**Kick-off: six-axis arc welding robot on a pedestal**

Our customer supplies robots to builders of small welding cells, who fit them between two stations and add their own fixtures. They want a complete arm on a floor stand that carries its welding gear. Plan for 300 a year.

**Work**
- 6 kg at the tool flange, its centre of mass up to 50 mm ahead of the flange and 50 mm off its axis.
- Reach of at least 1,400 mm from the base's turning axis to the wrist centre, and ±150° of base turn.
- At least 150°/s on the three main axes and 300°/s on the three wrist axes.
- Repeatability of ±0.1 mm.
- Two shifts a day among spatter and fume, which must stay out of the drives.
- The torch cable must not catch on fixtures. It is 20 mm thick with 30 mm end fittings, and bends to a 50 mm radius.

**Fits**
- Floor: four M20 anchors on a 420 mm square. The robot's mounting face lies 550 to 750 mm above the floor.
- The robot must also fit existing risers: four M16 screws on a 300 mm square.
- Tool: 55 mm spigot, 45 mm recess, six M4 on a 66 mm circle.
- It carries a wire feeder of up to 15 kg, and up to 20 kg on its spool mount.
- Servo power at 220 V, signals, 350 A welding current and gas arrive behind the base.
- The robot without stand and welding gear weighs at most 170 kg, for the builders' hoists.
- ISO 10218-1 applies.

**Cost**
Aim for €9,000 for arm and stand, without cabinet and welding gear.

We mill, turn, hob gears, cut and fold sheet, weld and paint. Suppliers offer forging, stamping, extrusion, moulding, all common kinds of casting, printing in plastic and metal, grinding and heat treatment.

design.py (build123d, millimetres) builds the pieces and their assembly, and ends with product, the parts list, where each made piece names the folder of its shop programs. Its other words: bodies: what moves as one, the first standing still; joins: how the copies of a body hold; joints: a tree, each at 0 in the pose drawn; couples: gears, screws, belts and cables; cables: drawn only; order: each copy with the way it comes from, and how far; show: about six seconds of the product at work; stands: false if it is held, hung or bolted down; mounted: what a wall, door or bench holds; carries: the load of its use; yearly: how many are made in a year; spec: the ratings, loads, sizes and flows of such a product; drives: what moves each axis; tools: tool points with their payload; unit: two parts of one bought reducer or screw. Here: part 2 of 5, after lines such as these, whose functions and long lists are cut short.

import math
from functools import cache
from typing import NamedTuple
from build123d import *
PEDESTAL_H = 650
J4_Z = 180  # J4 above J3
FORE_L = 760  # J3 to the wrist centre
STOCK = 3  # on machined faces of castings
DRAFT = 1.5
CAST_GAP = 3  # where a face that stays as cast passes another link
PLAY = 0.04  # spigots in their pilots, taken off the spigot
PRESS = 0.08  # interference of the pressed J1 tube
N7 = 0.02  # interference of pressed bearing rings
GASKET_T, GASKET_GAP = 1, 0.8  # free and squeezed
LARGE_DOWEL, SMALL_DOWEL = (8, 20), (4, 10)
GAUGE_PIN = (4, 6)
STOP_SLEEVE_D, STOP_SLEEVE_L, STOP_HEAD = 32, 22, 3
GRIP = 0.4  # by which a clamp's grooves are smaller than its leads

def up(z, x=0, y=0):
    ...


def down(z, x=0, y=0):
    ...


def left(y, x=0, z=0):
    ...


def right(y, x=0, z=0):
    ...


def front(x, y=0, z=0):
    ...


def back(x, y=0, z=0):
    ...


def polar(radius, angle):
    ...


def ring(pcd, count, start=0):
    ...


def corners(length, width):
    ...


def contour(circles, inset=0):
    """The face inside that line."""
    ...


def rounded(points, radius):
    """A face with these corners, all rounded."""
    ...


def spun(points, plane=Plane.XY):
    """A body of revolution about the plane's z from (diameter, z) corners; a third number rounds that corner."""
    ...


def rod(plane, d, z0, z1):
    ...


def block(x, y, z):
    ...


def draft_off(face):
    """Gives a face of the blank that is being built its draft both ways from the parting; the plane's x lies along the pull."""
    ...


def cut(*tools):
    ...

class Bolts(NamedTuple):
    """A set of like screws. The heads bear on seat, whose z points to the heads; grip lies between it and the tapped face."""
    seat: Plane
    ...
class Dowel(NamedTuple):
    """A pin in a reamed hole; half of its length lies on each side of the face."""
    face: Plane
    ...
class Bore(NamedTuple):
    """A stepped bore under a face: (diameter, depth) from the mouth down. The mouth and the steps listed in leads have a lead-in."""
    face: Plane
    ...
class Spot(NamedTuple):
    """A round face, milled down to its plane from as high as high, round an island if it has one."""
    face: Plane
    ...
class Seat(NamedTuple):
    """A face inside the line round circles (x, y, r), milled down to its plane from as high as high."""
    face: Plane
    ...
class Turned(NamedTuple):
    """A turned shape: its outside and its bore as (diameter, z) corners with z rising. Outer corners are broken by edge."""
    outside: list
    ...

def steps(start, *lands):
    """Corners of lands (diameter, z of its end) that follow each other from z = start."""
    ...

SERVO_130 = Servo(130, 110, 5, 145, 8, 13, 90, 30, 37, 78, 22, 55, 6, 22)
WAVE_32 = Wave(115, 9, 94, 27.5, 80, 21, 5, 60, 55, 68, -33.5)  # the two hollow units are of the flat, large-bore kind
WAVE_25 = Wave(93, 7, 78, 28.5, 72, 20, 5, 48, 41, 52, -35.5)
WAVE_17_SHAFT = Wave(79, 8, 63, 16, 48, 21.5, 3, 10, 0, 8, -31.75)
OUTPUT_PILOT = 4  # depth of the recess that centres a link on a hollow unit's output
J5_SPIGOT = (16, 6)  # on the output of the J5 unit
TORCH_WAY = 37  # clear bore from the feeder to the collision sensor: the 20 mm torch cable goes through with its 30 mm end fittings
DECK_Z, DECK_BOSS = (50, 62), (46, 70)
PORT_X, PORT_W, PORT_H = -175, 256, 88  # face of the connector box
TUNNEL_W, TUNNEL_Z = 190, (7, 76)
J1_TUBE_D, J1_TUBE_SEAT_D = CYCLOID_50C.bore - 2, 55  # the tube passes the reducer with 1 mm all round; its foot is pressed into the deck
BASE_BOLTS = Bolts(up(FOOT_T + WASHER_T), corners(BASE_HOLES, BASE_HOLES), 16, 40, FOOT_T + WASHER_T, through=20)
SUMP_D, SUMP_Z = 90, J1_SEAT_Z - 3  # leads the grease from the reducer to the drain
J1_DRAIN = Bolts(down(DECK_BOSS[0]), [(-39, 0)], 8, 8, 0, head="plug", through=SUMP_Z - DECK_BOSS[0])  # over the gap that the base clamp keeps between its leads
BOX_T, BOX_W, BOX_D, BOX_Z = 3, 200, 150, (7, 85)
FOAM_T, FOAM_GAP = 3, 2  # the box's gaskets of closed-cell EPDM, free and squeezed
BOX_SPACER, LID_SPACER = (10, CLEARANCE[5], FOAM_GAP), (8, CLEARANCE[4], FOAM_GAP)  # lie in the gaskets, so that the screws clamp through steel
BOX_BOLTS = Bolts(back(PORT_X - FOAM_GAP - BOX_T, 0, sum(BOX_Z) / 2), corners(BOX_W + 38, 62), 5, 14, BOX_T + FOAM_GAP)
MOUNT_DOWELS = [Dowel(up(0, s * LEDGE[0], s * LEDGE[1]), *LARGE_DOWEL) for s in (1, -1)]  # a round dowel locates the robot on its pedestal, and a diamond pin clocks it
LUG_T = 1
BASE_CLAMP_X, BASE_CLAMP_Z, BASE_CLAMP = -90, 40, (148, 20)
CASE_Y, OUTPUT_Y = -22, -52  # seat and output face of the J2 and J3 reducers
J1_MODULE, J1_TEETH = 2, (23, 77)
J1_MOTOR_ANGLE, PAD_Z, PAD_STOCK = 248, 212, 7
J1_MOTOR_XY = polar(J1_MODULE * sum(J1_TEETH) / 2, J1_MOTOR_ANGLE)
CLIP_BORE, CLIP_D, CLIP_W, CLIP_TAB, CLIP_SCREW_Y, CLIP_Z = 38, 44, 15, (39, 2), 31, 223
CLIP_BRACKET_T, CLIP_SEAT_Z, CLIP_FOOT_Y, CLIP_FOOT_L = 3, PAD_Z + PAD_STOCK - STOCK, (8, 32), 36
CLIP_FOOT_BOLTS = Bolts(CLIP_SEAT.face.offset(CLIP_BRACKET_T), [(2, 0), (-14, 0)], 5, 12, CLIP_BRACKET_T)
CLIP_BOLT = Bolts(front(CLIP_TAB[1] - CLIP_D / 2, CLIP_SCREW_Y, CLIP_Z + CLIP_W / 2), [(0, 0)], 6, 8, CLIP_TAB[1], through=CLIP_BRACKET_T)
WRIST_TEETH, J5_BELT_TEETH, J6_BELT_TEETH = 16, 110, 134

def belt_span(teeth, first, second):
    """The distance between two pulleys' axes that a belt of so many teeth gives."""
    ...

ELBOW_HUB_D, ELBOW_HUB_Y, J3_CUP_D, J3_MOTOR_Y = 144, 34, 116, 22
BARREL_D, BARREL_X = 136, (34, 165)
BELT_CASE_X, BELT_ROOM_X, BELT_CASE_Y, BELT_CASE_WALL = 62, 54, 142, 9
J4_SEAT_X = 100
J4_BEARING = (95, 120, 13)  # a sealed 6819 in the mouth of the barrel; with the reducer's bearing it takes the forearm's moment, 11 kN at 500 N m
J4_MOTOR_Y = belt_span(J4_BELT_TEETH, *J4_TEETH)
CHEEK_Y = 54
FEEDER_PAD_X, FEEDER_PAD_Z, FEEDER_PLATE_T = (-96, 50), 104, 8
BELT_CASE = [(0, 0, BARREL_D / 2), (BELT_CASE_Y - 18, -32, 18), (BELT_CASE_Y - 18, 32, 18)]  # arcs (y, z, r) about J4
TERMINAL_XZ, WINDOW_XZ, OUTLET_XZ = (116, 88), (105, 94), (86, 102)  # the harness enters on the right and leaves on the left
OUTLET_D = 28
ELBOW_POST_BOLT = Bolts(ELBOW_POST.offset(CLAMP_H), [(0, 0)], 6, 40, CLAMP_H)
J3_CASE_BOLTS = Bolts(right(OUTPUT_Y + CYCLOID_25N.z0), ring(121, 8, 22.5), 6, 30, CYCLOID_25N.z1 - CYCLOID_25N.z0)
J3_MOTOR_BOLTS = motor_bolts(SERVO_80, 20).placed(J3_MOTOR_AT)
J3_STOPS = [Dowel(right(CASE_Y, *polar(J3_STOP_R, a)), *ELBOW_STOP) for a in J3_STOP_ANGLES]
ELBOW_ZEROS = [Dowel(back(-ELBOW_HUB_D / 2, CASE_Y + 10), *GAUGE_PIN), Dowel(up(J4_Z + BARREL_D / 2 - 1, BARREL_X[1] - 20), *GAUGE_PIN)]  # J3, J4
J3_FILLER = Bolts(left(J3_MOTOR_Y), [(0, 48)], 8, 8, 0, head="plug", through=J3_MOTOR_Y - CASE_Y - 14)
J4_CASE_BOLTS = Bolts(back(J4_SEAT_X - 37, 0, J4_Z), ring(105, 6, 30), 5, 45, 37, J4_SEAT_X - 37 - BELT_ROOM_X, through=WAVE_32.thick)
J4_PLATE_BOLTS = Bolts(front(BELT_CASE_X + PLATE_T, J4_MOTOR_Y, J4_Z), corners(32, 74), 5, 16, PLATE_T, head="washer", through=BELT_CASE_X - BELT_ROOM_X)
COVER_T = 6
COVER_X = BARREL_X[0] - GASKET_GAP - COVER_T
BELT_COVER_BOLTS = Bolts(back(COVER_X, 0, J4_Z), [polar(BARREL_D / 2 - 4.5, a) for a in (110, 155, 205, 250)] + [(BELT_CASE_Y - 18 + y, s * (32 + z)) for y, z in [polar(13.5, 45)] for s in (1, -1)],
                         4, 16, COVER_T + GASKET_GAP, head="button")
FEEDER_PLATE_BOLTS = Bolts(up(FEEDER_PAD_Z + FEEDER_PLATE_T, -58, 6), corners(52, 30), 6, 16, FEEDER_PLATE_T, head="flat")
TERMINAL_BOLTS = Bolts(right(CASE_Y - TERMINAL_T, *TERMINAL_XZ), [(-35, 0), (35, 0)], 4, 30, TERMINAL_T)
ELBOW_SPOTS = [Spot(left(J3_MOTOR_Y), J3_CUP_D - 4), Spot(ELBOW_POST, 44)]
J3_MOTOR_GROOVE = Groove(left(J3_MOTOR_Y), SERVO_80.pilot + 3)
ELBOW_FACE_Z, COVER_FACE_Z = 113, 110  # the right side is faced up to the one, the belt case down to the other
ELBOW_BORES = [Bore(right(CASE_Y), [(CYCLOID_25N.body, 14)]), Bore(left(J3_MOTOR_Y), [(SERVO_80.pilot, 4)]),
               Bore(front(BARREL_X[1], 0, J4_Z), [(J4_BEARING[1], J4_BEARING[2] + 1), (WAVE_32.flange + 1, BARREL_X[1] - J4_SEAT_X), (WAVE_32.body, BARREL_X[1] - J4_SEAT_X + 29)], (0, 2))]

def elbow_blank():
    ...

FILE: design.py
@cache
def elbow_cores():
    """The rooms of the J3 reducer, of the J4 drive, and of the harness in the web."""
    axis = front(0, 0, J4_Z)
    reducer = spun([(0, CASE_Y - 28), (100, CASE_Y - 28), (102, CASE_Y + 14), (78, CASE_Y + 14), (78, J3_MOTOR_Y - 13, 1.5), (48, J3_MOTOR_Y - 13), (46, 48), (0, 48)], left(0))
    with BuildPart() as drive:
        add(spun([(0, 40), (80, 40), (80, J4_SEAT_X - 27), (88, J4_SEAT_X - 27), (88, J4_SEAT_X + STOCK), (111, J4_SEAT_X + STOCK), (111, BARREL_X[1] + 30), (0, BARREL_X[1] + 30)], axis))
        with BuildSketch(axis.offset(BARREL_X[0] - 28)):
            add(contour(BELT_CASE, BELT_CASE_WALL))
        extrude(amount=BELT_ROOM_X - BARREL_X[0] + 28)
        with BuildSketch(axis.offset(BELT_ROOM_X - 1)):
            with Locations((J4_MOTOR_Y, 0)):
                Circle(27.5)
        extrude(amount=16)
    with BuildPart() as web:
        with BuildSketch(right(ELBOW_HUB_Y - 8)) as side:
            add(rounded([(98, 42), (120, 40), (150, 78), (152, 111), (58, 111), (58, 62)], 6))
        extrude(amount=ELBOW_HUB_Y - CASE_Y - 20)
        with BuildSketch(right(CHEEK_Y - 8)):
            add(rounded([(58, 92), (148, 92), (150, 117), (58, 117)], 6))
        extrude(amount=CHEEK_Y - ELBOW_HUB_Y + 2)
        add([rod(right(0, *WINDOW_XZ), 34, 0, 50), rod(left(0, *OUTLET_XZ), OUTLET_D, 0, CHEEK_Y + 25)])
    return [reducer, drive.part, web.part]


MOTOR_SEAT_W, MOTOR_SEAT_Y = 130, 69  # the J4 motor plate's face reaches from MOTOR_SEAT_Y outward


def make_elbow_housing():
    with BuildPart() as elbow:
        add(elbow_blank())
        cut(elbow_cores())
        cut(block((0, BARREL_X[0]), (-100, 200), (COVER_FACE_Z, 300)), block((BARREL_X[1], 200), (-100, 100), (0, 300)))
        cut(block((-120, BARREL_X[0] - 8), (-60, 60), (FEEDER_PAD_Z, FEEDER_PAD_Z + 7)), block((-120, 200), (CASE_Y - 20, CASE_Y), (-100, ELBOW_FACE_Z)))
        cut(block((BELT_CASE_X, BELT_CASE_X + 8), (MOTOR_SEAT_Y, 170), (J4_Z - MOTOR_SEAT_W / 2, J4_Z + MOTOR_SEAT_W / 2)))
        for feature in (*ELBOW_SPOTS, *ELBOW_BORES, J3_MOTOR_GROOVE):
            cut(feature.solid())
        cut(J4_CASE_BOLTS.holes(), *(bolts.taps() for bolts in (J3_CASE_BOLTS, J3_MOTOR_BOLTS, J3_FILLER, J4_PLATE_BOLTS, BELT_COVER_BOLTS, FEEDER_PLATE_BOLTS, TERMINAL_BOLTS, ELBOW_POST_BOLT)))
        cut([pin.hole() for pin in J3_STOPS + ELBOW_ZEROS])
    return elbow.part


# ---------------------------------------------------------------- forearm tube, along its own z
J4_OUTPUT_X = J4_SEAT_X + WAVE_32.output_z
TUBE_END, TUBE_SPIGOT_D, TUBE_FLANGE_D, TUBE_FLANGE_T = 400, 92, 126, 10
TUBE_SHOULDER = BARREL_X[1] + 2
TUBE_SKIN = [(121, TUBE_SHOULDER + 1), (119, 210), (108, 262), (100, 315), (102, 345), (116, 378), (TUBE_FLANGE_D + 4, TUBE_END - TUBE_FLANGE_T)]  # (diameter, x)
J4_JOURNAL_D, J4_PIPE_D, TUBE_FLOOR_T, TUBE_BORE = J4_BEARING[0] + N7, 53, 16, 80
FORK_LEAN = 7  # the fork's screws lean outward, so that a straight driver 30 mm across clears tube and barrel
SCALLOP_D, SCALLOP_L, SCALLOP_OFF = 48, 50, 18  # for the heads of the fork's screws; its axis lies outside the screw's
TUBE_AT = front(0).location
J4_OUTPUT_BOLTS = Bolts(front(J4_OUTPUT_X + TUBE_FLOOR_T), ring(69, 6), 5, 25, TUBE_FLOOR_T)
J4_DOWEL = Dowel(back(J4_OUTPUT_X, 0, 35), *SMALL_DOWEL)
FORK_BOLTS = Bolts(back(TUBE_END - TUBE_FLANGE_T), ring(112, 6, 30), 5, 20, TUBE_FLANGE_T / math.cos(math.radians(FORK_LEAN)), lean=FORK_LEAN)
FORK_DOWEL = Dowel(front(TUBE_END, 56), *SMALL_DOWEL)
J4_TUBE_ZERO = Dowel(up(TUBE_SKIN[0][0] / 2, TUBE_SHOULDER + 8), *GAUGE_PIN)
TUBE_START = J4_OUTPUT_X - OUTPUT_PILOT
TUBE_REAR = Turned(steps(TUBE_START, (91, BARREL_X[1] - J4_BEARING[2] - 2), (J4_JOURNAL_D, BARREL_X[1]), (101, TUBE_SHOULDER), (124, TUBE_SHOULDER + 1))).section()[:-3]  # turned outlines (diameter, x)
TUBE_FRONT = Turned(steps(TUBE_END - 25, (TUBE_FLANGE_D, TUBE_END), (TUBE_SPIGOT_D - PLAY, TUBE_END + 4))).section()[-3:0:-1]
TUBE_PILOT = Bore(down(TUBE_START), [(WAVE_32.output, OUTPUT_PILOT), (J4_PIPE_D, OUTPUT_PILOT + TUBE_FLOOR_T + 5)], (0, 1))
TUBE_FLOOR = Spot(up(J4_OUTPUT_X + TUBE_FLOOR_T), TUBE_BORE, 5)


@cache
def tube_blank():
    x0, x1 = TUBE_START - STOCK, TUBE_END + 4 + STOCK
    with BuildPart() as tube:
        with BuildSketch(Plane.XZ):
            with BuildLine():
                skin = Spline(*[(d / 2, x) for d, x in TUBE_SKIN])
                Polyline(skin @ 1, (TUBE_FLANGE_D / 2 + 2, x1 - 4.5), (TUBE_SPIGOT_D / 2 + STOCK, x1 - 2), (TUBE_SPIGOT_D / 2 + STOCK, x1 + 1), (0, x1 + 1), (0, x0 - 1), (48, x0 - 1), (48, J4_OUTPUT_X + 22),
                         (J4_BEARING[0] / 2 + STOCK, J4_OUTPUT_X + 26), (J4_BEARING[0] / 2 + STOCK, TUBE_SHOULDER - 5), (TUBE_SKIN[0][0] / 2, TUBE_SHOULDER - 2), skin @ 0)
            make_face()
        revolve(axis=Axis.Z)
        draft_off(up(x1 + 0.5))
        draft_off(down(x0 - 0.5))
    return tube.part


@cache
def tube_core():
    floor, hole = J4_OUTPUT_X + TUBE_FLOOR_T + 2, J4_PIPE_D - 7
    return spun([(0, 90), (hole, 90), (hole, floor), (TUBE_BORE - 2, floor, 1), (82, TUBE_SHOULDER + 6), (107, TUBE_SHOULDER + 18, 6), (106, 210), (87, 310, 100), (88, 350), (TUBE_BORE + 2, TUBE_END - 10), (TUBE_BORE + 2, TUBE_END + 40), (0, TUBE_END + 40)])


def make_forearm_tube():
    with BuildPart() as tube:
        add(tube_blank())
        cut(tube_core())
        for outline, beyond in ((TUBE_REAR, 100), (TUBE_FRONT, 420)):
            cut(spun([(0, beyond), (0, outline[0][1]), *outline, (140, outline[-1][1]), (140, beyond)]))
        cut(TUBE_PILOT.solid(), TUBE_FLOOR.solid())
        for spot in FORK_BOLTS.within(TUBE_AT).spots():
            seat, outward_way = Plane(spot), Vector(spot.position.X, spot.position.Y, 0)
            cut(rod(seat.shift_origin(seat.origin + seat.z_dir.cross(outward_way).cross(seat.z_dir).normalized() * SCALLOP_OFF), SCALLOP_D, 0, SCALLOP_L))
        cut(J4_OUTPUT_BOLTS.within(TUBE_AT).holes(), FORK_BOLTS.within(TUBE_AT).holes(), [pin.within(TUBE_AT).hole() for pin in (J4_DOWEL, FORK_DOWEL, J4_TUBE_ZERO)])
    return tube.part


# ---------------------------------------------------------------- forearm fork and its covers; side 1 is the left, -1 the right
FORK_Y, FORK_RIM, FORK_WALL = 74, 8, 6
TIP_R = {1: 48, -1: 41}
SLOT = [(424, 30), (585, 30), (612, 52), (650, 61), (FORE_L + 70, 61)]  # plan (x, half width) of the slot between the beams
SLOT_ROOF, BRIDGE_END = 14, 578
WEB_Y, TIP_FLOOR_Y = 58, 66  # floors of the belt rooms
SIDE_COVER_H, SIDE_COVER_WALL, COVER_BOSS_D = 17, 4, 16
COVER_COUNTERBORE = 10  # leaves 1.2 mm round each button head, as it is sunk in a second set-up
WRIST_MOTOR_Z, WRIST_PLATE_T = 43, 5
WRIST_SPAN = {1: belt_span(J5_BELT_TEETH, WRIST_TEETH, WRIST_TEETH), -1: belt_span(J6_BELT_TEETH, WRIST_TEETH, WRIST_TEETH)}
WRIST_MOTOR_X = {side: FORE_L - math.sqrt(span ** 2 - WRIST_MOTOR_Z ** 2) for side, span in WRIST_SPAN.items()}
J5_CUP_D, J5_CUP_Y, J5_SEAT_Y = 2 * TIP_R[1] + 1, 36, 45
SUPPORT = (50, 65, 7)  # bearing 6810
SUPPORT_Y = -63
# The torch cable comes through the flange in a tube of its own, and the wrist motors' leads through a sealing grommet in a milled pocket, so no fume reaches the drives
FORK_PILOT, TORCH_HOLE_Z, TORCH_TUBE_D, TORCH_TUBE_SEAT = 5, -6, 40, (40.5, 8)
LEAD_Z, LEAD_SEAL, LEAD_SHOULDER, LEAD_PITCH = 30, (40, 20, 10), 3, (3.6, 5)
LEAD_SEAL_AT = front(TUBE_END + FORK_PILOT, 0, LEAD_Z).location
LEAD_POCKETS = [Seat(back(TUBE_END + FORK_PILOT + floor, 0, LEAD_Z), [(s * (LEAD_SEAL[0] - LEAD_SEAL[1]) / 2, 0, LEAD_SEAL[1] / 2 - inset) for s in (-1, 1)], high)
                for floor, high, inset in ((LEAD_SEAL[2], LEAD_SEAL[2], 0), (LEAD_SEAL[2] + 7, 7, LEAD_SHOULDER))]
HAND_HOLE = (468, 44, 32, 50)  # x, z, length, height: from the left belt room to the motors' leads
JUNCTION_XZ, JUNCTION = (436, 30), (22, 62, 22)  # the wrist motors plug in under the left cover
WRIST_PLATE = [(31, 0, 8), (15, 15, 9), (-15, 15, 9), (-31, 0, 8), (0, -28, 8)]  # arcs about the motor's axis
WRIST_PLATE_HOLES = [(x, z) for x, z, r in WRIST_PLATE if r == 8]


def outward(side, y, x=0, z=0):
    """A face of the fork that looks to that side, y from the middle."""
    return left(y, x, z) if side > 0 else right(-y, x, z)


def fork_outline(side):
    return [(428, -2, 16), (540, -410, -405), (FORE_L, 0, TIP_R[side]), (545, -310, 400), (428, 59, 16)]


def cover_bolts(side):
    wire = contour(fork_outline(side), FORK_RIM / 2).outer_wire()
    near = [(410, 26), (470, 90), (570, 95), (680, 75), (FORE_L + 40, 28), (FORE_L + 30, -40), (660, -30), (560, -10), (460, -20)]
    at = [wire.distance_to_with_closest_points(Vector(p))[1] for p in near]
    return Bolts(outward(side, FORK_Y + GASKET_GAP + 5), [(p.X, -side * p.Y) for p in at], 4, 12, GASKET_GAP + 5, SIDE_COVER_H - 5, head="button", wide=COVER_COUNTERBORE)


WRIST_PLATE_AT = {side: Plane((x, side * WEB_Y, WRIST_MOTOR_Z), (-side, 0, 0), (0, side, 0)).location for side, x in WRIST_MOTOR_X.items()}
WRIST_MOTOR_AT = {side: place * Rot(0, 0, 90) for side, place in WRIST_PLATE_AT.items()}
WRIST_PLATE_BOLTS = {side: Bolts(outward(side, WEB_Y + WRIST_PLATE_T, x, WRIST_MOTOR_Z), [(u, -side * v) for u, v in WRIST_PLATE_HOLES], 4, 14, WRIST_PLATE_T, head="washer", through=FORK_WALL + 1)
                     for side, x in WRIST_MOTOR_X.items()}
PLATE_SEATS = {side: Seat(Plane(place), [(x, y, r + 3) for x, y, r in WRIST_PLATE], 4) for side, place in WRIST_PLATE_AT.items()}
JUNCTION_AT = left(WEB_Y, *JUNCTION_XZ).location
JUNCTION_SEAT = Seat(Plane(JUNCTION_AT), [(x, y, 9) for x, y in corners(JUNCTION[0] - 16, JUNCTION[1] - 14)], 4)
JUNCTION_BOLTS = Bolts(up(JUNCTION[2]), [(0, s * (JUNCTION[1] / 2 - 5)) for s in (1, -1)], 3, 30, JUNCTION[2], through=FORK_WALL + 1).placed(JUNCTION_AT)
J5_FORK_ZERO = Dowel(down(-TIP_R[-1], FORE_L, 7 - FORK_Y), *GAUGE_PIN)
SIDE_COVER_BOLTS = {side: cover_bolts(side) for side in (1, -1)}
J5_REDUCER_AT = right(J5_SEAT_Y + WAVE_17_SHAFT.thick, FORE_L).location
J5_OUTPUT_AT = right(J5_SEAT_Y + WAVE_17_SHAFT.thick).location
J5_CASE_BOLTS = Bolts(left(J5_SEAT_Y + WAVE_17_SHAFT.thick, FORE_L), ring(71, 6), 4, 16, WAVE_17_SHAFT.thick, through=J5_SEAT_Y - J5_CUP_Y)
FORK_BORES = [Bore(left(FORK_Y, FORE_L), [(80, FORK_Y - J5_SEAT_Y), (WAVE_17_SHAFT.body, FORK_Y - J5_CUP_Y)], (1,)),
              Bore(right(-FORK_Y, FORE_L), [(SUPPORT[1] - N7, FORK_Y + SUPPORT_Y), (WAVE_17_SHAFT.body, FORK_Y - SLOT[-1][1] + 1)]),  # its shoulder and the J5 seat are one bore
              Bore(back(TUBE_END), [(TUBE_SPIGOT_D, FORK_PILOT)]), Bore(back(TUBE_END + FORK_PILOT, 0, TORCH_HOLE_Z), [TORCH_TUBE_SEAT])]


def slot_plan(wall=0):
    points = [(SLOT[0][0] - wall, SLOT[0][1] + wall), *((x - wall / 2, y + wall) for x, y in SLOT[1:])]
    return rounded([(x, -y) for x, y in points] + points[::-1], 10 + wall)


def fork_shell(side, *levels):
    """A body through the fork's side outline at each (y, inset)."""
    return Solid.make_loft([right(side * y) * contour(fork_outline(side), inset).outer_wire() for y, inset in levels], ruled=True)


@cache
def fork_blank():
    draft = FORK_Y * math.tan(math.radians(DRAFT))
    with BuildPart() as fork:
        for side in (1, -1):
            add(fork_shell(side, (0, -draft), (FORK_Y + STOCK, 0)))
        add(spun([(0, TUBE_END - 4), (TUBE_FLANGE_D, TUBE_END - 4), (TUBE_FLANGE_D, 417, 8), (70, 470), (0, 470)], front(0)))
        draft_off(back(TUBE_END - 4))
    return fork.part


@cache
def fork_cores():
    """The slot for the torch cable, and the motor room with both belt rooms."""
    reach = FORK_Y + 29  # of the prints
    with BuildPart() as slot:
        with BuildSketch(up(-90)):
            add(slot_plan())
        extrude(amount=210)
        cut(Solid.extrude(right(70) * rounded([(380, SLOT_ROOF), (BRIDGE_END, SLOT_ROOF), (BRIDGE_END + 4, 150), (380, 150)], 14), (0, -140, 0)))
        cut(rod(left(0, FORE_L), J5_CUP_D, J5_CUP_Y, TIP_FLOOR_Y + 2))
        add(rod(front(0, 0, TORCH_HOLE_Z), TORCH_WAY, TUBE_END - 25, 440))
    with BuildPart() as rooms:
        with BuildSketch(right(WEB_Y - FORK_WALL - 1)):
            add(contour(fork_outline(1), FORK_WALL) & Pos(420, -20) * Rectangle(BRIDGE_END - 426, 140, align=Align.MIN, mode=Mode.PRIVATE))
        extrude(amount=2 * (WEB_Y - FORK_WALL - 1))
        cut(block((400, 600), (-SLOT[0][1] - FORK_WALL, SLOT[0][1] + FORK_WALL), (-30, SLOT_ROOF + FORK_WALL)))
        add(Solid.extrude(left(WEB_Y - 12, *HAND_HOLE[:2]) * rounded(corners(*HAND_HOLE[2:]), 8), (0, 22, 0)))
        for side in (1, -1):
            floor = Face(Wire.make_polygon([(x, side * y) for x, y in [(400, WEB_Y + 1.5), (610, WEB_Y + 1.5), (646, TIP_FLOOR_Y), (FORE_L - 20, TIP_FLOOR_Y), (FORE_L - 20, reach), (400, reach)]]))
            room = Solid.extrude(right(0) * contour(fork_outline(side), FORK_RIM), (0, side * (reach + 5), 0))
            add(room & Solid.extrude(Pos(0, 0, -80) * floor, (0, 0, 200)))
            add(Solid.extrude(outward(side, WEB_Y - 20, WRIST_MOTOR_X[side], WRIST_MOTOR_Z) * Pos(0, -side * 3) * rounded(corners(46, 52), 5), (0, side * 30, 0)))
        add(spun([(0, J5_CUP_Y - 12), (57, J5_CUP_Y - 12), (57, J5_SEAT_Y + STOCK), (75, J5_SEAT_Y + STOCK), (75, reach), (0, reach)], left(0, FORE_L)))
        add(rod(right(0, FORE_L), SUPPORT[1] - 8, SLOT[-1][1] - 7, reach))
    return [slot.part, *rooms.part.solids()]


def make_forearm_fork():
    with BuildPart() as fork:
        add(fork_blank())
        for core in fork_cores():
            cut(core)
        for face in (left(FORK_Y), right(-FORK_Y), back(TUBE_END)):
            split(bisect_by=face, keep=Keep.BOTTOM)
        cut([feature.solid() for feature in (*FORK_BORES, *PLATE_SEATS.values(), JUNCTION_SEAT)])
        cut([pocket.solid() for pocket in LEAD_POCKETS])
        cut(FORK_DOWEL.hole(), J5_FORK_ZERO.hole(), *(bolts.taps() for bolts in (FORK_BOLTS, J5_CASE_BOLTS, JUNCTION_BOLTS, *WRIST_PLATE_BOLTS.values(), *SIDE_COVER_BOLTS.values())))
    return fork.part


def side_cover_room(side):
    y, top = FORK_Y + GASKET_GAP, FORK_Y + GASKET_GAP + SIDE_COVER_H
    boss = spun([(0, -20), (COVER_BOSS_D - 1, -20), (COVER_BOSS_D + 1, SIDE_COVER_H), (0, SIDE_COVER_H)])  # 3 mm of wall behind each counterbore
    with BuildPart() as room:
        add(fork_shell(side, (y - 12, FORK_RIM + 0.5), (y - 2, FORK_RIM - 0.2), (y + 5, FORK_RIM + 0.4), (top - SIDE_COVER_WALL, FORK_RIM + 5)))
        cut([boss.moved(spot) for spot in SIDE_COVER_BOLTS[side].spots()])
    return room.part


@cache
def side_cover_blank(side):
    y, top = FORK_Y + GASKET_GAP, FORK_Y + GASKET_GAP + SIDE_COVER_H
    with BuildPart() as cover:
        add(fork_shell(side, (y - 2, 0), (y + 5, 0.4), (top - 4, 5), (top - 1, 7.5), (top, 11)))
    return cover.part


def side_cover(side):
    with BuildPart() as cover:
        add(side_cover_blank(side))
        cut(side_cover_room(side))
        split(bisect_by=outward(side, FORK_Y + GASKET_GAP), keep=Keep.TOP)
        cut(SIDE_COVER_BOLTS[side].holes())
    return cover.part


def make_left_cover():
    return side_cover(1)


def make_right_cover():
    return side_cover(-1)


# ---------------------------------------------------------------- wrist body: x along J6, y along J5
WRIST_D, WRIST_FACE_X, CHEEK_GAP = 110, 62, 19
J5_OUTPUT_Y = J5_SEAT_Y + WAVE_17_SHAFT.thick - WAVE_17_SHAFT.output_z
LEFT_CHEEK_Y, RIGHT_CHEEK_Y, CHEEK_D, CHAMBER_D = J5_CUP_Y - CAST_GAP, CAST_GAP - SLOT[-1][1], 58, 36
J6_MODULE, J6_TEETH = 1, (22, 58)
PINION_Y = -J6_MODULE * sum(J6_TEETH) / 2
MITRE_TEETH, MITRE_MOUNT, MITRE_BORE = 20, 20, 6
DOUBLE_ROW, PINION_BEARING = (8, 22, 11), (8, 24, 8)  # 30/8 and 628
BEARING_END, CARTRIDGE_END = MITRE_MOUNT + DOUBLE_ROW[2], 47  # from the mitre gears' apex
SPACER_END = CARTRIDGE_END - PINION_BEARING[2]
GEAR_X = (52, 59)
J6_PILOT_D, WRIST_TUBE_D = 98, 40
WRIST_SEAL, WRIST_SEAL_X, GUIDE_X, GUIDE_D = (WRIST_TUBE_D, 50, 4), 44, (33, 41), 46
J5_OUTPUT_BOLTS = Bolts(right(CHEEK_GAP + 5), ring(27, 6), 4, 16, J5_OUTPUT_Y - CHEEK_GAP - 5)
J5_DOWEL = Dowel(left(J5_OUTPUT_Y, 0, 19), *SMALL_DOWEL)
SEAT_BOLTS = Bolts(right(RIGHT_CHEEK_Y - 14.5), ring(43, 4, 45), 3, 20, 14.5, head="flat")
CARTRIDGE_SCREW = Bolts(up((PINION_BEARING[1] - PLAY) / 2 + 20, (BEARING_END + SPACER_END) / 2, PINION_Y), [(0, 0)], 4, 20, -1, head="set", through=22)
J5_WRIST_ZERO = Dowel(down(-CHEEK_D / 2, 0, RIGHT_CHEEK_Y + 10), *GAUGE_PIN)
J6_SEAT_X = GEAR_X[1] + 2 - WAVE_25.input_z
J6_HOUSING_BOLTS = Bolts(front(WRIST_FACE_X + 13), ring(90, 4, 45), 4, 25, 15, J6_SEAT_X - WRIST_FACE_X - 13)
WRIST_SPOTS = [Spot(left(LEFT_CHEEK_Y), J5_CUP_D + 2 * CAST_GAP, 30), Spot(left(J5_OUTPUT_Y), WAVE_17_SHAFT.output + 2, LEFT_CHEEK_Y - J5_OUTPUT_Y)]

WRIST_BORES = [Bore(left(J5_OUTPUT_Y), [(J5_SPIGOT[0], J5_OUTPUT_BOLTS.grip)]),  # the pilot and the chamber are cut in line, from the right
               Bore(right(RIGHT_CHEEK_Y), [(CHAMBER_D, CHEEK_GAP + 5 - RIGHT_CHEEK_Y)]),
               Bore(front(WRIST_FACE_X), [(d, WRIST_FACE_X - x) for d, x in ((J6_PILOT_D, WRIST_FACE_X - 2), (62, WRIST_SEAL_X + WRIST_SEAL[2]), (WRIST_SEAL[1], GUIDE_X[1]), (GUIDE_D, GUIDE_X[0] - 3))], (0, 2)),
               Bore(front(WRIST_FACE_X, PINION_Y), [(d, WRIST_FACE_X - x) for d, x in ((26, CARTRIDGE_END + 1), (PINION_BEARING[1], BEARING_END), (DOUBLE_ROW[1], 8))], (1, 2))]
CLIP_GROOVE = (23, 1.1)  # DIN 472, 22 x 1


@cache
def wrist_blank():
    x1 = WRIST_FACE_X + 2
    with BuildPart() as wrist:
        add(spun([(0, GUIDE_X[0]), (76, GUIDE_X[0] + 2, 10), (WRIST_D, 48, 10), (WRIST_D, x1 + 1), (0, x1 + 1)], front(0)))
        draft_off(Plane((x1 + 1, 0, 0), (0, 0, 1), (1, 0, 0)))
        for y0, y1 in ((CHEEK_GAP, LEFT_CHEEK_Y + 2), (-CHEEK_GAP, RIGHT_CHEEK_Y - 2)):
            side = contour([(0, 0, CHEEK_D / 2), (42, -16, 16), (48, 0, 16), (42, 16, 16)])
            lean = math.copysign(0.8, y1)
            plan = Face(Wire.make_polygon([(y0 + lean, -40), (y0, 0), (y0 + lean, 40), (y1 - lean / 2, 40), (y1 + lean / 2, 0), (y1 - lean / 2, -40)]))
            add(Solid.extrude(right(70) * side, (0, -140, 0)) & Solid.extrude(front(-40) * plan, (120, 0, 0)))
    return wrist.part


def make_wrist_body():
    with BuildPart() as wrist:
        add(wrist_blank())
        for face in (front(WRIST_FACE_X), right(RIGHT_CHEEK_Y)):
            split(bisect_by=face, keep=Keep.BOTTOM)
        for feature in WRIST_SPOTS + WRIST_BORES:
            cut(feature.solid())
        cut(J5_OUTPUT_BOLTS.holes(), SEAT_BOLTS.taps(), J6_HOUSING_BOLTS.taps(), CARTRIDGE_SCREW.taps(), J5_DOWEL.hole(), J5_WRIST_ZERO.hole())
    return wrist.part


def make_cable_guide():
    """The bell mouth that leads the torch cable into the wrist; its collar lies between a shoulder and the seal"""
    x0, x1 = GUIDE_X
    with BuildPart() as guide:
        add(spun([(TORCH_WAY, WRIST_SEAL_X), (TORCH_WAY, x1 - 2, 10), (GUIDE_D - 3, x0, 1), *steps(x0, (GUIDE_D - 0.4, x1), (WRIST_SEAL[1] - 0.4, WRIST_SEAL_X))]))
    return guide.part


# ---------------------------------------------------------------- pedestal: a weldment of square tube and plate
PEDESTAL_W, TOP_T, FOOT_W, FOOT_PLATE_T = 360, 20, 480, 15
LEG_W, RAIL_W, PEDESTAL_WALL, PEDESTAL_R, VENT_D = 90, 80, 4, 8, 6
ANCHOR_PITCH, ANCHOR_D, FOOT_OPENING, TOP_OPENING = 420, 22, 160, 120
LEG_L, RAIL_L = PEDESTAL_H - TOP_T - FOOT_PLATE_T, PEDESTAL_W - 2 * LEG_W
TOP_W, TOP_R = PEDESTAL_W + 8, 10
TOP_STOCK, TOP_ISLAND_D = 2, 250  # the face is milled flat after welding, round an island that lies in the hollow of the base
TOP_HOLDS = Bolts(up(TOP_STOCK), ring(190, 4, 45), 8, 0, TOP_T + TOP_STOCK)  # steady the plate under the cutter
WEAR_PLATE_D, WEAR_PLATE_T, WEAR_DRAIN_D = 262, 2, 24  # the J1 loops slide on acetal; through its hole the J1 drain plug is reached from inside the pedestal
WEAR_PLATE_BOLTS = Bolts(up(TOP_STOCK + WEAR_PLATE_T, BASE_CLAMP_X - 18), [(0, -30), (0, 30)], 4, 8, WEAR_PLATE_T, head="button")
LEG_PLACES = [Pos(x, y, FOOT_PLATE_T) * Rot(0, 0, 90 * k + 180) for k, (x, y) in enumerate(corners(PEDESTAL_W - LEG_W, PEDESTAL_W - LEG_W))]
RAIL_PLACES = [Rot(0, 0, a) * Pos(-(PEDESTAL_W - LEG_W) / 2, RAIL_L / 2, z) * Rot(90, 0, 0)
               for z in (FOOT_PLATE_T + RAIL_W / 2 + 10, PEDESTAL_H - TOP_T - RAIL_W / 2) for a in (0, 90, 180, 270)]


def square_tube(width, length):
    with BuildPart() as tube:
        with BuildSketch():
            RectangleRounded(width, width, PEDESTAL_R)
            RectangleRounded(width - 2 * PEDESTAL_WALL, width - 2 * PEDESTAL_WALL, PEDESTAL_R - PEDESTAL_WALL, mode=Mode.SUBTRACT)
        extrude(amount=length)
        cut(rod(front(width / 2, 0, length / 2), VENT_D, -PEDESTAL_WALL, 0))  # vent for welding
    return tube.part


def make_leg():
    return square_tube(LEG_W, LEG_L)


def make_rail():
    return square_tube(RAIL_W, RAIL_L)


def make_foot_plate():
    with BuildPart() as plate:
        with BuildSketch():
            RectangleRounded(FOOT_W, FOOT_W, 20)
            RectangleRounded(FOOT_OPENING, FOOT_OPENING, 20, mode=Mode.SUBTRACT)
            with GridLocations(ANCHOR_PITCH, ANCHOR_PITCH, 2, 2):
                Circle(ANCHOR_D / 2, mode=Mode.SUBTRACT)
        extrude(amount=FOOT_PLATE_T)
    return plate.part


def make_top_plate():
    """Its top is z = 0, the robot's mounting face."""
    with BuildPart() as plate:
        with BuildSketch():
            RectangleRounded(TOP_W, TOP_W, TOP_R)
        extrude(amount=-TOP_T)
        with BuildSketch():
            Circle(TOP_ISLAND_D / 2)
        extrude(amount=TOP_STOCK)
        cut(rod(Plane.XY, TOP_OPENING, -TOP_T, TOP_STOCK), TOP_HOLDS.holes(), BASE_BOLTS.taps(), WEAR_PLATE_BOLTS.taps(), [dowel.hole() for dowel in MOUNT_DOWELS])
    return plate.part


def make_wear_plate():
    with BuildPart() as plate:
        with BuildSketch(up(TOP_STOCK)):
            Circle(WEAR_PLATE_D / 2)
            with Locations(*J1_DRAIN.at):
                Circle(WEAR_DRAIN_D / 2, mode=Mode.SUBTRACT)
        extrude(amount=WEAR_PLATE_T)
        cut(WEAR_PLATE_BOLTS.holes())
    return plate.part


# ---------------------------------------------------------------- bent sheet
class Flange(NamedTuple):
    """Sheet folded along the edge a to b of a plate on z = 0 that lies to the edge's left. legs: (angle, flat length); holes: (along the edge, up the first leg, diameter)."""
    a: tuple
    b: tuple
    legs: list
    holes: list = []
    radius: float = 0  # inside the bends; the sheet's thickness if left out

    def frames(self, t):
        """A plane at the start of each bend and of each leg: x runs out along the sheet, y along the edge, z through the sheet."""
        way = (Vector(self.b) - Vector(self.a)).normalized()
        here, out = Plane(self.a, (way.Y, -way.X, 0), (0, 0, 1)).location, []
        for angle, length in self.legs:
            centre = (self.radius or t) + t if angle > 0 else -(self.radius or t)
            leg = here * Pos(0, 0, centre) * Rot(0, -angle, 0) * Pos(0, 0, -centre)
            out.append((here, leg, centre))
            here = leg * Pos(length, 0, 0)
        return out

    def solids(self, t):
        width, out = math.dist(self.a, self.b), []
        for (angle, length), (bend, leg, centre) in zip(self.legs, self.frames(t)):
            end = Face(Wire.make_polygon([(0, 0, 0), (0, width, 0), (0, width, t), (0, 0, t)]))
            out += [bend * Solid.revolve(end, abs(angle), Axis((0, 0, centre), (0, -angle, 0))), leg * block((0, length), (0, width), (0, t))]
        return out

    def pierce(self, t):
        return [rod(Plane(self.frames(t)[0][1] * Pos(x, y)), d, 0, t) for y, x, d in self.holes]


CLIP_BRACKET_AT = back(-CLIP_D / 2, 0, CLIP_SEAT_Z + 2 * CLIP_BRACKET_T).location  # its own y points down
CLIP_FOOT = Flange((CLIP_FOOT_Y[1], 0), (CLIP_FOOT_Y[0], 0), [(90, CLIP_FOOT_L)])
CLIP_BRACKET = [CLIP_FOOT.a, CLIP_FOOT.b, (CLIP_FOOT_Y[0], -CLIP_W - 2), (CLIP_TAB[0], -CLIP_W - 2), (CLIP_TAB[0], -4)]


def make_clip_bracket():
    with BuildPart() as bracket:
        with BuildSketch():
            Polygon(*CLIP_BRACKET, align=None)
        extrude(amount=CLIP_BRACKET_T)
        add(CLIP_FOOT.solids(CLIP_BRACKET_T))
        cut(CLIP_FOOT_BOLTS.within(CLIP_BRACKET_AT).holes(), CLIP_BOLT.within(CLIP_BRACKET_AT).taps())
    return bracket.part


# ---------------------------------------------------------------- connector box and battery board
class Connector(NamedTuple):
    """A keyed circular connector on a square flange with its gasket; the panel's face is z = 0."""
    barrel: int
    flange: int
    holes: float
    screw: int
    plug: int
    length: int

    def bolts(self, place):
        return Bolts(up(FLANGE_T), corners(self.holes, self.holes), self.screw, 8, FLANGE_T, through=BOX_T).placed(place)


CONNECTORS = {"Power": Connector(50, 57, 44.5, 4, 56, 72), "Signal": Connector(38, 45, 35, 3, 44, 64),  # MIL-DTL-5015 shells 32 and 24, and 16 for the feeder
              "Welding": Connector(34, 45, 35, 3, 42, 76), "Feeder": Connector(24, 33, 24.6, 3, 30, 50)}
FLANGE_T, SOCKET_BACK, GAS_D, GAS_XY = 3, 14, 12, (16, 0)
BOX_FACE_X, BOX_H = PORT_X - FOAM_GAP, BOX_Z[1] - BOX_Z[0]
BOX_AT = front(BOX_FACE_X - BOX_D, 0, sum(BOX_Z) / 2).location
BOX_FLAT = corners(BOX_W - 4 * BOX_T, BOX_H)
BOX_LEG, BOX_EAR = BOX_D - 4 * BOX_T, 25
SIDE_SOCKETS, REAR_SOCKETS = {"Power": 98, "Signal": 28}, {"Welding": (62, 0), "Feeder": (-26, 0)}  # along the side wall, and on the rear wall; 20 mm for the fingers between the plugs
BOX_FLANGES = [Flange(BOX_FLAT[3], BOX_FLAT[0], [(90, BOX_LEG), (-90, BOX_EAR)]),
               Flange(BOX_FLAT[1], BOX_FLAT[2], [(90, BOX_LEG), (-90, BOX_EAR)], [(BOX_H / 2, along, CONNECTORS[name].barrel + 1) for name, along in SIDE_SOCKETS.items()])]
REAR_HOLES = [*((*xy, CONNECTORS[name].barrel + 1) for name, xy in REAR_SOCKETS.items()), (*GAS_XY, GAS_D + 0.5)]
SOCKET_AT = {**{name: BOX_AT * BOX_FLANGES[1].frames(BOX_T)[0][1] * Pos(along, BOX_H / 2) * Rot(180, 0, 0) for name, along in SIDE_SOCKETS.items()},
             **{name: BOX_AT * down(0, *xy).location for name, xy in REAR_SOCKETS.items()}}
SOCKET_BOLTS = {name: CONNECTORS[name].bolts(place) for name, place in SOCKET_AT.items()}
GAS_AT = BOX_AT * down(0, *GAS_XY).location
HATCH_XY, HATCH, HATCH_RIM = (BOX_FACE_X - BOX_D / 2 - 8, 24), (90, 106), 14  # in the top: board and cell come out on the lid
LID_AT = down(BOX_Z[1] + 2 * BOX_T + FOAM_GAP, *HATCH_XY).location  # its z points into the box
LID_BOLTS = Bolts(down(0), corners(HATCH[0] + HATCH_RIM, HATCH[1] + HATCH_RIM), 4, 10, BOX_T + FOAM_GAP, head="button", through=BOX_T).placed(LID_AT)
BOARD_SIZE, BOARD_T, BOARD_HOLES, BOARD_XY, STANDOFF_H = (72, 46), 1.6, (64, 38), (0, 13), 8
BOARD_AT = LID_AT * Pos(*BOARD_XY, BOX_T + STANDOFF_H)
STANDOFF_THREADS = Bolts(up(BOX_T, *BOARD_XY), corners(*BOARD_HOLES), 3, BOX_T, 0, head="standoff", through=BOX_T).placed(LID_AT)
BOARD_BOLTS = Bolts(up(BOARD_T), corners(*BOARD_HOLES), 3, 6, BOARD_T).placed(BOARD_AT)
BATTERY_AT, ENCODER_PLUG = LID_AT * Pos(0, -26, BOX_T), (-26, 0)
BATTERY_PLUGS = [(22, -16), (22, 16)]  # the new cell is plugged into the free one before the old is pulled, so the turn counts are kept with the power off
BATTERY_BOLTS = Bolts(up(5), [(-33, 0), (33, 0)], 3, 8, 5, through=BOX_T).placed(BATTERY_AT)
# Earth screws on bare seats, one for each lead: from the power socket, to the base, and to the lid
BOX_EARTH_BOLTS = Bolts(up(BOX_Z[0] + LUG_T, *HATCH_XY), [(22, -20), (22, 14), (-10, 26)], 5, 6, LUG_T, through=BOX_T)
LID_EARTH_BOLT = Bolts(up(BOX_T + LUG_T), [(24, -44)], 5, 6, LUG_T, through=BOX_T).placed(LID_AT)


def make_connector_box():
    """Rear wall, side walls and ears in one; top and floor are welded on all along its edges."""
    with BuildPart() as box:
        with BuildSketch():
            Polygon(*BOX_FLAT, align=None)
        extrude(amount=BOX_T)
        add([solid for flange in BOX_FLANGES for solid in flange.solids(BOX_T)])
        cut(BOX_FLANGES[1].pierce(BOX_T), [rod(up(0, x, y), d, 0, BOX_T) for x, y, d in REAR_HOLES], BOX_BOLTS.within(BOX_AT).holes())
        cut(*(bolts.within(BOX_AT).taps() for bolts in SOCKET_BOLTS.values()))
    return box.part


def box_plan():
    """Top and floor stand out over the walls for their fillet welds."""
    rear, ear, wall, tip = BOX_FACE_X - BOX_D - 5, BOX_FACE_X - 12, BOX_W / 2 + 5, BOX_W / 2 + BOX_T + BOX_EAR
    half = [(rear, wall), (ear, wall), (ear, tip), (BOX_FACE_X, tip)]
    return rounded([(x, -y) for x, y in half] + half[::-1], 3)


def make_box_floor():
    with BuildPart() as floor:
        extrude(up(BOX_Z[0] - BOX_T) * box_plan(), amount=BOX_T)
        cut(BOX_EARTH_BOLTS.taps())
    return floor.part


def make_box_top():
    with BuildPart() as top:
        with BuildSketch(up(BOX_Z[1])):
            add(box_plan())
            with Locations(HATCH_XY):
                RectangleRounded(*HATCH, 6, mode=Mode.SUBTRACT)
        extrude(amount=BOX_T)
        cut(LID_BOLTS.taps())
    return top.part


def make_battery_lid():
    with BuildPart() as lid:
        with BuildSketch():
            RectangleRounded(HATCH[0] + 2 * HATCH_RIM, HATCH[1] + 2 * HATCH_RIM, 7)
        extrude(amount=BOX_T)
        cut(LID_BOLTS.within(LID_AT).holes(), *(bolts.within(LID_AT).taps() for bolts in (STANDOFF_THREADS, BATTERY_BOLTS, LID_EARTH_BOLT)))
    return lid.part


def foam_gasket(outside, opening, bolts, spacer):
    with BuildPart() as seal:
        with BuildSketch():
            RectangleRounded(*outside, 6)
            RectangleRounded(*opening, 6, mode=Mode.SUBTRACT)
            with Locations(*bolts.at):
                Circle((spacer[0] - 0.3) / 2, mode=Mode.SUBTRACT)  # the foam holds its spacers
        extrude(amount=FOAM_T)
    return seal.part


def make_box_gasket():
    return foam_gasket((PORT_W, BOX_H + 2 * BOX_T + 2), (TUNNEL_W, BOX_H - 10), BOX_BOLTS, BOX_SPACER)


def make_lid_gasket():
    return foam_gasket([size + 2 * HATCH_RIM for size in HATCH], HATCH, LID_BOLTS, LID_SPACER)


def make_battery_board():
    with BuildPart() as board:
        with BuildSketch():
            Rectangle(*BOARD_SIZE)
            with GridLocations(*BOARD_HOLES, 2, 2):
                Circle(1.6, mode=Mode.SUBTRACT)
        extrude(amount=BOARD_T)
    return board.part


# ---------------------------------------------------------------- gears
BACKLASH = 0.045  # off each tooth
# The J1 gear is cut from steel that is already tempered, so no quench warps it; its flanks see 480 MPa at peak torque, and bear 720. The pinion has a 0.3 mm case.
# Its flanks are not ground, so its teeth are thinner by the 0.05 that the quench may take: the mesh keeps 0.09 to 0.14 of backlash, under 0.1 mm at full reach
J1_PINION_BACKLASH, J1_PINION_CASE = BACKLASH + 0.05, 0.3


def involute(module, teeth, backlash, count=4):
    """(radius, half angle) along one flank of a 20 degree tooth, from its base or root to its tip."""
    pitch, inv = module * teeth / 2, lambda a: math.tan(a) - a
    base, root = pitch * math.cos(math.radians(20)), pitch - 1.25 * module
    half = (math.pi * module / 2 - backlash) / (2 * pitch) + inv(math.radians(20))
    radii = [max(base, root) + (pitch + module - max(base, root)) * (k / (count - 1)) ** 1.3 for k in range(count)]
    return [(r, half - inv(math.acos(min(base / r, 1)))) for r in radii]


def gear_face(module, teeth, backlash=BACKLASH):
    """A spur gear with a tooth on +x."""
    flank, root, edges = involute(module, teeth, backlash), module * (teeth / 2 - 1.25), []
    for k in range(teeth):
        at = lambda r, a, k=k: polar(r, math.degrees(a) + 360 * k / teeth)
        (r0, a0), (r1, a1), pitch = flank[0], flank[-1], 2 * math.pi / teeth
        edges += [Edge.make_spline([Vector(at(r, s * a)) for r, a in flank]) for s in (-1, 1)]
        edges += [Edge.make_three_point_arc(at(r1, -a1), at(r1, 0), at(r1, a1)), Edge.make_three_point_arc(at(root, a0), at(root, pitch / 2), at(root, pitch - a0))]
        if r0 > root + 0.01:
            edges += [Edge.make_line(at(root, s * a0), at(r0, s * a0)) for s in (-1, 1)]
    return Face(Wire.combine(edges)[0])


def toothed(module, teeth, z0, z1, backlash=BACKLASH):
    """Cuts the teeth into the blank that is being built."""
    cut(rod(Plane.XY, module * (teeth + 4), z0, z1) - Solid.extrude(up(z0) * gear_face(module, teeth, backlash), (0, 0, z1 - z0)))


def keyway_top(shaft, key):
    return shaft / 2 + {3: 1.4, 5: 2.3, 6: 2.8}[key]  # DIN 6885


def keyway(servo):
    return block((0, keyway_top(servo.shaft, servo.key)), (-servo.key / 2, servo.key / 2), (-100, 100))


def turned(shape):
    """Revolves a turned shape into the part that is being built."""
    revolve(shape.face(), Axis.Z)


J1_GEAR_Z, J1_GEAR_W, J1_GEAR_BORE, SLEEVE_D = 156, 18, 68, 65
J1_PINION_Z = J1_GEAR_Z - 1
J1_PINION = Turned(steps(0, (J1_MODULE * (J1_TEETH[0] + 2), J1_GEAR_W + 2), (38, PAD_Z - 8 - J1_PINION_Z)), steps(0, (SERVO_130.shaft, PAD_Z - 8 - J1_PINION_Z)))
J1_GEAR = Turned(steps(0, (J1_MODULE * (J1_TEETH[1] + 2), J1_GEAR_W)), steps(0, (J1_GEAR_BORE, 10), (132, J1_GEAR_W)))
J1_GEAR_AT = Pos(0, 0, J1_GEAR_Z) * Rot(0, 0, J1_MOTOR_ANGLE)
J1_PINION_AT = Pos(*J1_MOTOR_XY, J1_PINION_Z) * Rot(0, 0, J1_MOTOR_ANGLE)
J1_GEAR_BOLTS = Bolts(up(10), ring(84, 6), 6, 20, 10).placed(J1_GEAR_AT)
END_WASHER = (30, 8.4, 3)
J1_END_BOLT = Bolts(down(-END_WASHER[2]), [(0, 0)], 8, 20, END_WASHER[2] + PAD_Z - SERVO_130.shaft_l - J1_PINION_Z).placed(J1_PINION_AT)


def make_j1_pinion():
    with BuildPart() as pinion:
        turned(J1_PINION)
        toothed(J1_MODULE, J1_TEETH[0], 0, J1_GEAR_W + 2, J1_PINION_BACKLASH)
        cut(keyway(SERVO_130))
    return pinion.part


def make_j1_gear():
    with BuildPart() as gear:
        turned(J1_GEAR)
        toothed(J1_MODULE, J1_TEETH[1], 0, J1_GEAR_W)
        cut(J1_GEAR_BOLTS.within(J1_GEAR_AT).holes())
    return gear.part


# ---------------------------------------------------------------- tubes that line the hollow axes
J1_TUBE_BORE = 45
J1_TUBE = Turned([*steps(DECK_BOSS[0] - 3, (J1_TUBE_SEAT_D + 7, DECK_BOSS[0]), (J1_TUBE_SEAT_D + PRESS, SUMP_Z)), (J1_TUBE_SEAT_D - 1, SUMP_Z + 1), *steps(SUMP_Z + 1, (J1_TUBE_D - 0.1, PAD_Z - 1))],
                 steps(DECK_BOSS[0] - 3, (J1_TUBE_BORE, PAD_Z - 1)))
J1_WAY, J1_BELL = J1_TUBE_BORE - 3, (64, 4)  # bore of the tube's liner; diameter and height of its bell mouth
J4_PIPE_BORE, J4_PIPE_END = 50, J4_OUTPUT_X + TUBE_FLOOR_T + 2
J4_PIPE = Turned(steps(COVER_X - 1, (J4_PIPE_D + 1, J4_OUTPUT_X), (J4_PIPE_D - PLAY, J4_PIPE_END)), steps(COVER_X - 1, (J4_PIPE_BORE, J4_PIPE_END)), 0.3)
J6_OUTPUT_X = J6_SEAT_X + WAVE_25.output_z
WRIST_TUBE = Turned(steps(WRIST_SEAL_X + 0.5, (WRIST_TUBE_D - PLAY, J6_OUTPUT_X + 9.5)), steps(WRIST_SEAL_X + 0.5, (TORCH_WAY, J6_OUTPUT_X + 9.5)), 0.3)
# Each wrist motor has a flat cable of twelve cores, in nine round leads that are joined by webs. Earth and brake lie between the phases and the encoder's pairs
MOTOR_CORES = ("U", "V", "W", "PE", "brake +", "brake -")  # 0.5 mm2, 300/500 V: one to a lead
ENCODER_PAIRS = (("battery +", "battery -"), ("5 V", "0 V"), ("SD +", "SD -"))  # 2 x 0.14 mm2, twisted, with a screen and a jacket of their own: one pair to a lead
FLAT_CABLE_LEADS, FLAT_CABLE_CORES = len(MOTOR_CORES) + len(ENCODER_PAIRS), len(MOTOR_CORES) + 2 * len(ENCODER_PAIRS)
FLAT_CABLE_T, FLAT_CABLE_W = 2.5, 25
# Behind the belt cover the two cables are coiled, phases on phases, in a chamber of their own, between a clamp on its spout and a split hub on the liner.
# Beyond both grips the webs are slit, and the leads turn one by one; they lie still between the J4 pipe and its liner, and tied to the torch tube.
CHANNELS = (270, 90)  # angles at which the inner and the outer cable run along the liner
# The coil, 730 and 860 mm long, closes on the hub towards J4 = +170 and opens to the wall towards -170, with 40 degrees to spare each way.
COIL_ROOM = [(18, 0, 62), (60, 0, 56)]  # arcs (y, z, r) about J4: the room lies to the left, so that the lower arm passes it
COIL_DEPTH, COIL_WALL, COIL_FLOOR = FLAT_CABLE_W + 2, 3, 3
COIL_H = COIL_FLOOR + COIL_DEPTH
COIL_X, COIL_MIDDLE = COVER_X - COIL_H, COIL_FLOOR + COIL_DEPTH / 2
COIL_AT = front(COIL_X, 0, J4_Z).location
LINER_D, LINER_RIB, LINER_X = TORCH_WAY + 4, 8, (-9, J4_PIPE_END + 3)  # the nose of the feeder's torch socket enters its mouth
COIL_BOLTS = Bolts(down(0), [(y + u, s * v) for (y, _, r), a in zip(COIL_ROOM, (135, 40)) for u, v in [polar(r + 5, a)] for s in (1, -1)], 3, 35, COIL_H, through=COVER_T).placed(COIL_AT)
COIL_SLOT, SPOUT_L, COIL_CLAMP = 2 * FLAT_CABLE_T + 0.4, 61, (FLAT_CABLE_W + 20, 12, 9)
SPOUT_X = COIL_ROOM[1][0] + COIL_ROOM[1][2] - COIL_SLOT / 2
COIL_JAW, COIL_JAW_T = Plane((SPOUT_X - FLAT_CABLE_T + GRIP / 2, -SPOUT_L - COIL_CLAMP[1] / 2, COIL_MIDDLE), (0, 0, 1), (1, 0, 0)), 7
COIL_CLAMP_AT = COIL_AT * COIL_JAW.location
COIL_CLAMP_BOLTS = Bolts(up(COIL_CLAMP[2]), [(s * (COIL_CLAMP[0] / 2 - 4.5), 0) for s in (-1, 1)], 3, 20, COIL_CLAMP[2] + COIL_JAW_T).placed(COIL_CLAMP_AT)
COIL_HUB_D, COIL_COLLAR_D, COIL_HUB_SLIT = J4_PIPE_D + 1, 64, 0.6
HUB_LIP, HUB_GRIP, HUB_CHANNEL, HUB_TAIL = -62, -10, 30, 64  # angles on a half of the hub: it grips its cable from the lip on, and covers the leads' turn into the channel
COIL_HUBS_AT = [TUBE_AT * Rot(0, 0, channel - HUB_CHANNEL) for channel in CHANNELS]
COLLAR_X, HUB_PEG = (LINER_X[0] + COIL_X + COIL_FLOOR) / 2, (5, LINER_D / 2 + 3.5)  # a peg on the liner drives each half: its diameter, and the radius that it reaches
COIL_HUB_BOLT = Bolts(front(6, 26.5, COLLAR_X), [(0, 0)], 3, 16, 12, 20)
SMALL_NUT = (5.5, 2.4)  # ISO 4032 M3
TORCH_TUBE_L, TIE_Z = 270, (125, 190)
TORCH_TUBE_AT = Plane((LINER_X[1] + 0.5, 0, 0), (0, 1, 0), (TORCH_TUBE_L, 0, TORCH_HOLE_Z)).location


def plain(shape):
    with BuildPart() as piece:
        turned(shape)
    return piece.part


def make_j1_tube():
    return plain(J1_TUBE)


def make_j1_liner():
    """Keeps the leads off the steel: a bell mouth covers the tube's lower end, and a round lip stands over its upper one."""
    (bore, foot), (_, top), (wide, high) = *J1_TUBE.bore, J1_BELL
    with BuildPart() as liner:
        add(spun([(J1_WAY, foot - high, 6), (wide, foot - high, 2), (wide, foot), (bore - 0.3, foot), (bore - 0.3, top + high), (J1_WAY, top + high, 1)]))
    return liner.part


def make_j4_pipe():
    return plain(J4_PIPE)


def make_wrist_tube():
    return plain(WRIST_TUBE)


def make_pipe_liner():
    """Its four ribs run on past its end, and hold the torch tube."""
    (start, end), (seat, deep), first = LINER_X, TORCH_TUBE_SEAT, COVER_X + 10
    with BuildPart() as liner:
        add(spun([(TORCH_WAY, start, 1.2), (LINER_D, start), (LINER_D, end), (TORCH_WAY, end, 1.2)]))
        ribs = spun([(seat, first), (J4_PIPE_BORE - 2, first), *steps(first + 2, (J4_PIPE_BORE - 0.3, J4_PIPE_END), (J4_PIPE_D, end + deep)), (seat + 2, end + deep), (seat, end + deep - 1)])
        with PolarLocations(0, 4, 45):
            add(ribs & block((0, J4_PIPE_D), (-LINER_RIB / 2, LINER_RIB / 2), (start, end + deep)))
        with PolarLocations(0, 2, CHANNELS[0] - HUB_CHANNEL):
            add(rod(front(0, 0, COLLAR_X), HUB_PEG[0], LINER_D / 2 - 1, HUB_PEG[1]))
    return liner.part


def make_torch_tube():
    with BuildPart() as tube:
        with BuildSketch():
            Circle(TORCH_TUBE_D / 2)
            Circle(TORCH_WAY / 2, mode=Mode.SUBTRACT)
        extrude(amount=TORCH_TUBE_L)
    return tube.part


def make_coil_hub():
    """One half. Its collar is screwed shut round the liner and its pegs; its shell presses one cable on the liner, and carries the coil flush with the J4 pipe."""
    floor, outer = COIL_X + COIL_FLOOR, COIL_HUB_D / 2
    tight, loose = LINER_D / 2 + FLAT_CABLE_T - GRIP / 2, LINER_D / 2 + FLAT_CABLE_T + 1
    with BuildPart() as hub:
        with BuildSketch(up(LINER_X[0])):
            Circle(COIL_COLLAR_D / 2)
            Circle(LINER_D / 2, mode=Mode.SUBTRACT)
        extrude(amount=floor - LINER_X[0])
        split(bisect_by=front(COIL_HUB_SLIT / 2))
        with BuildSketch(up(floor)):
            with BuildLine():
                skin = CenterArc((0, 0), outer, HUB_LIP, HUB_TAIL - HUB_LIP)
                jaw, roof = CenterArc((0, 0), tight, HUB_LIP, HUB_GRIP - HUB_LIP), CenterArc((0, 0), loose, 0, HUB_TAIL)
                Line(jaw @ 1, roof @ 0)
                TangentArc(skin @ 0, jaw @ 0, tangent=-(skin % 0))
                TangentArc(skin @ 1, roof @ 1, tangent=skin % 1)
            make_face()
        extrude(amount=J4_PIPE.outside[0][1] - 0.3 - floor)
        other = COIL_HUB_BOLT._replace(sink=0).placed(Rot(0, 0, 180))
        cut(COIL_HUB_BOLT.holes(), other.holes(), other.spots(other.grip)[0] * hexagon(SMALL_NUT[0] + 0.3, -COIL_HUB_BOLT.sink, 0))
        seat = COIL_HUB_BOLT.seat.origin
        for side, wide in ((1, COIL_HUB_BOLT.counterbore), (-1, SMALL_NUT[0] + 0.3)):  # the pockets of head and nut are open to the rim
            cut(block((seat.X, COIL_COLLAR_D / 2), sorted((side * seat.Y, side * COIL_COLLAR_D / 2)), (COLLAR_X - wide / 2, COLLAR_X + wide / 2)))
        cut(rod(front(0, 0, COLLAR_X), HUB_PEG[0] + 0.3, 0, HUB_PEG[1] + 1))
    return hub.part


def make_cable_chamber():
    """The cables leave it on a tangent, through a spout that ends in the fixed jaw of their clamp."""
    long, wide, _ = COIL_CLAMP
    with BuildPart() as chamber:
        with BuildSketch():
            add(contour(COIL_ROOM, -COIL_WALL))
            with Locations(*COIL_BOLTS.at):
                Circle(4.5)
            with Locations((SPOUT_X, 0)):
                Rectangle(COIL_SLOT + 2 * COIL_WALL, SPOUT_L - 0.5, align=(Align.CENTER, Align.MAX))
        extrude(amount=COIL_H)
        with BuildSketch(COIL_JAW):
            RectangleRounded(long, wide, 2)
            with Locations((0, -wide)):
                Rectangle(COIL_DEPTH, wide)
        extrude(amount=-COIL_JAW_T)
        with BuildSketch(up(COIL_FLOOR)) as room:
            add(contour(COIL_ROOM))
            with Locations((SPOUT_X, 0)):
                Rectangle(COIL_SLOT, SPOUT_L, align=(Align.CENTER, Align.MAX))
            fillet(room.vertices().sort_by_distance((SPOUT_X, -SPOUT_L / 2))[0], 1)
        extrude(amount=COIL_DEPTH, mode=Mode.SUBTRACT)
        cut(rod(Plane.XY, COIL_COLLAR_D + 1.5, 0, COIL_FLOOR), COIL_BOLTS.within(COIL_AT).holes(), COIL_CLAMP_BOLTS.within(COIL_AT).holes())
    return chamber.part


def make_coil_clamp():
    long, wide, high = COIL_CLAMP
    with BuildPart() as clamp:
        with BuildSketch():
            RectangleRounded(long, wide, 2)
        extrude(amount=high)
        Box(FLAT_CABLE_W + 0.6, wide, 2 * (2 * FLAT_CABLE_T - GRIP), mode=Mode.SUBTRACT)
        fillet(clamp.edges().filter_by(Axis.X).group_by(Axis.Z)[1], 1.5)
        cut(COIL_CLAMP_BOLTS.within(COIL_CLAMP_AT).holes())
    return clamp.part


# ---------------------------------------------------------------- stop pins: z = 0 is the casting's face
def stop_shape(d, length):
    return Turned(steps(-length / 2, (d - PLAY, STOP_SLEEVE_L), (d + 8, STOP_SLEEVE_L + STOP_HEAD)))
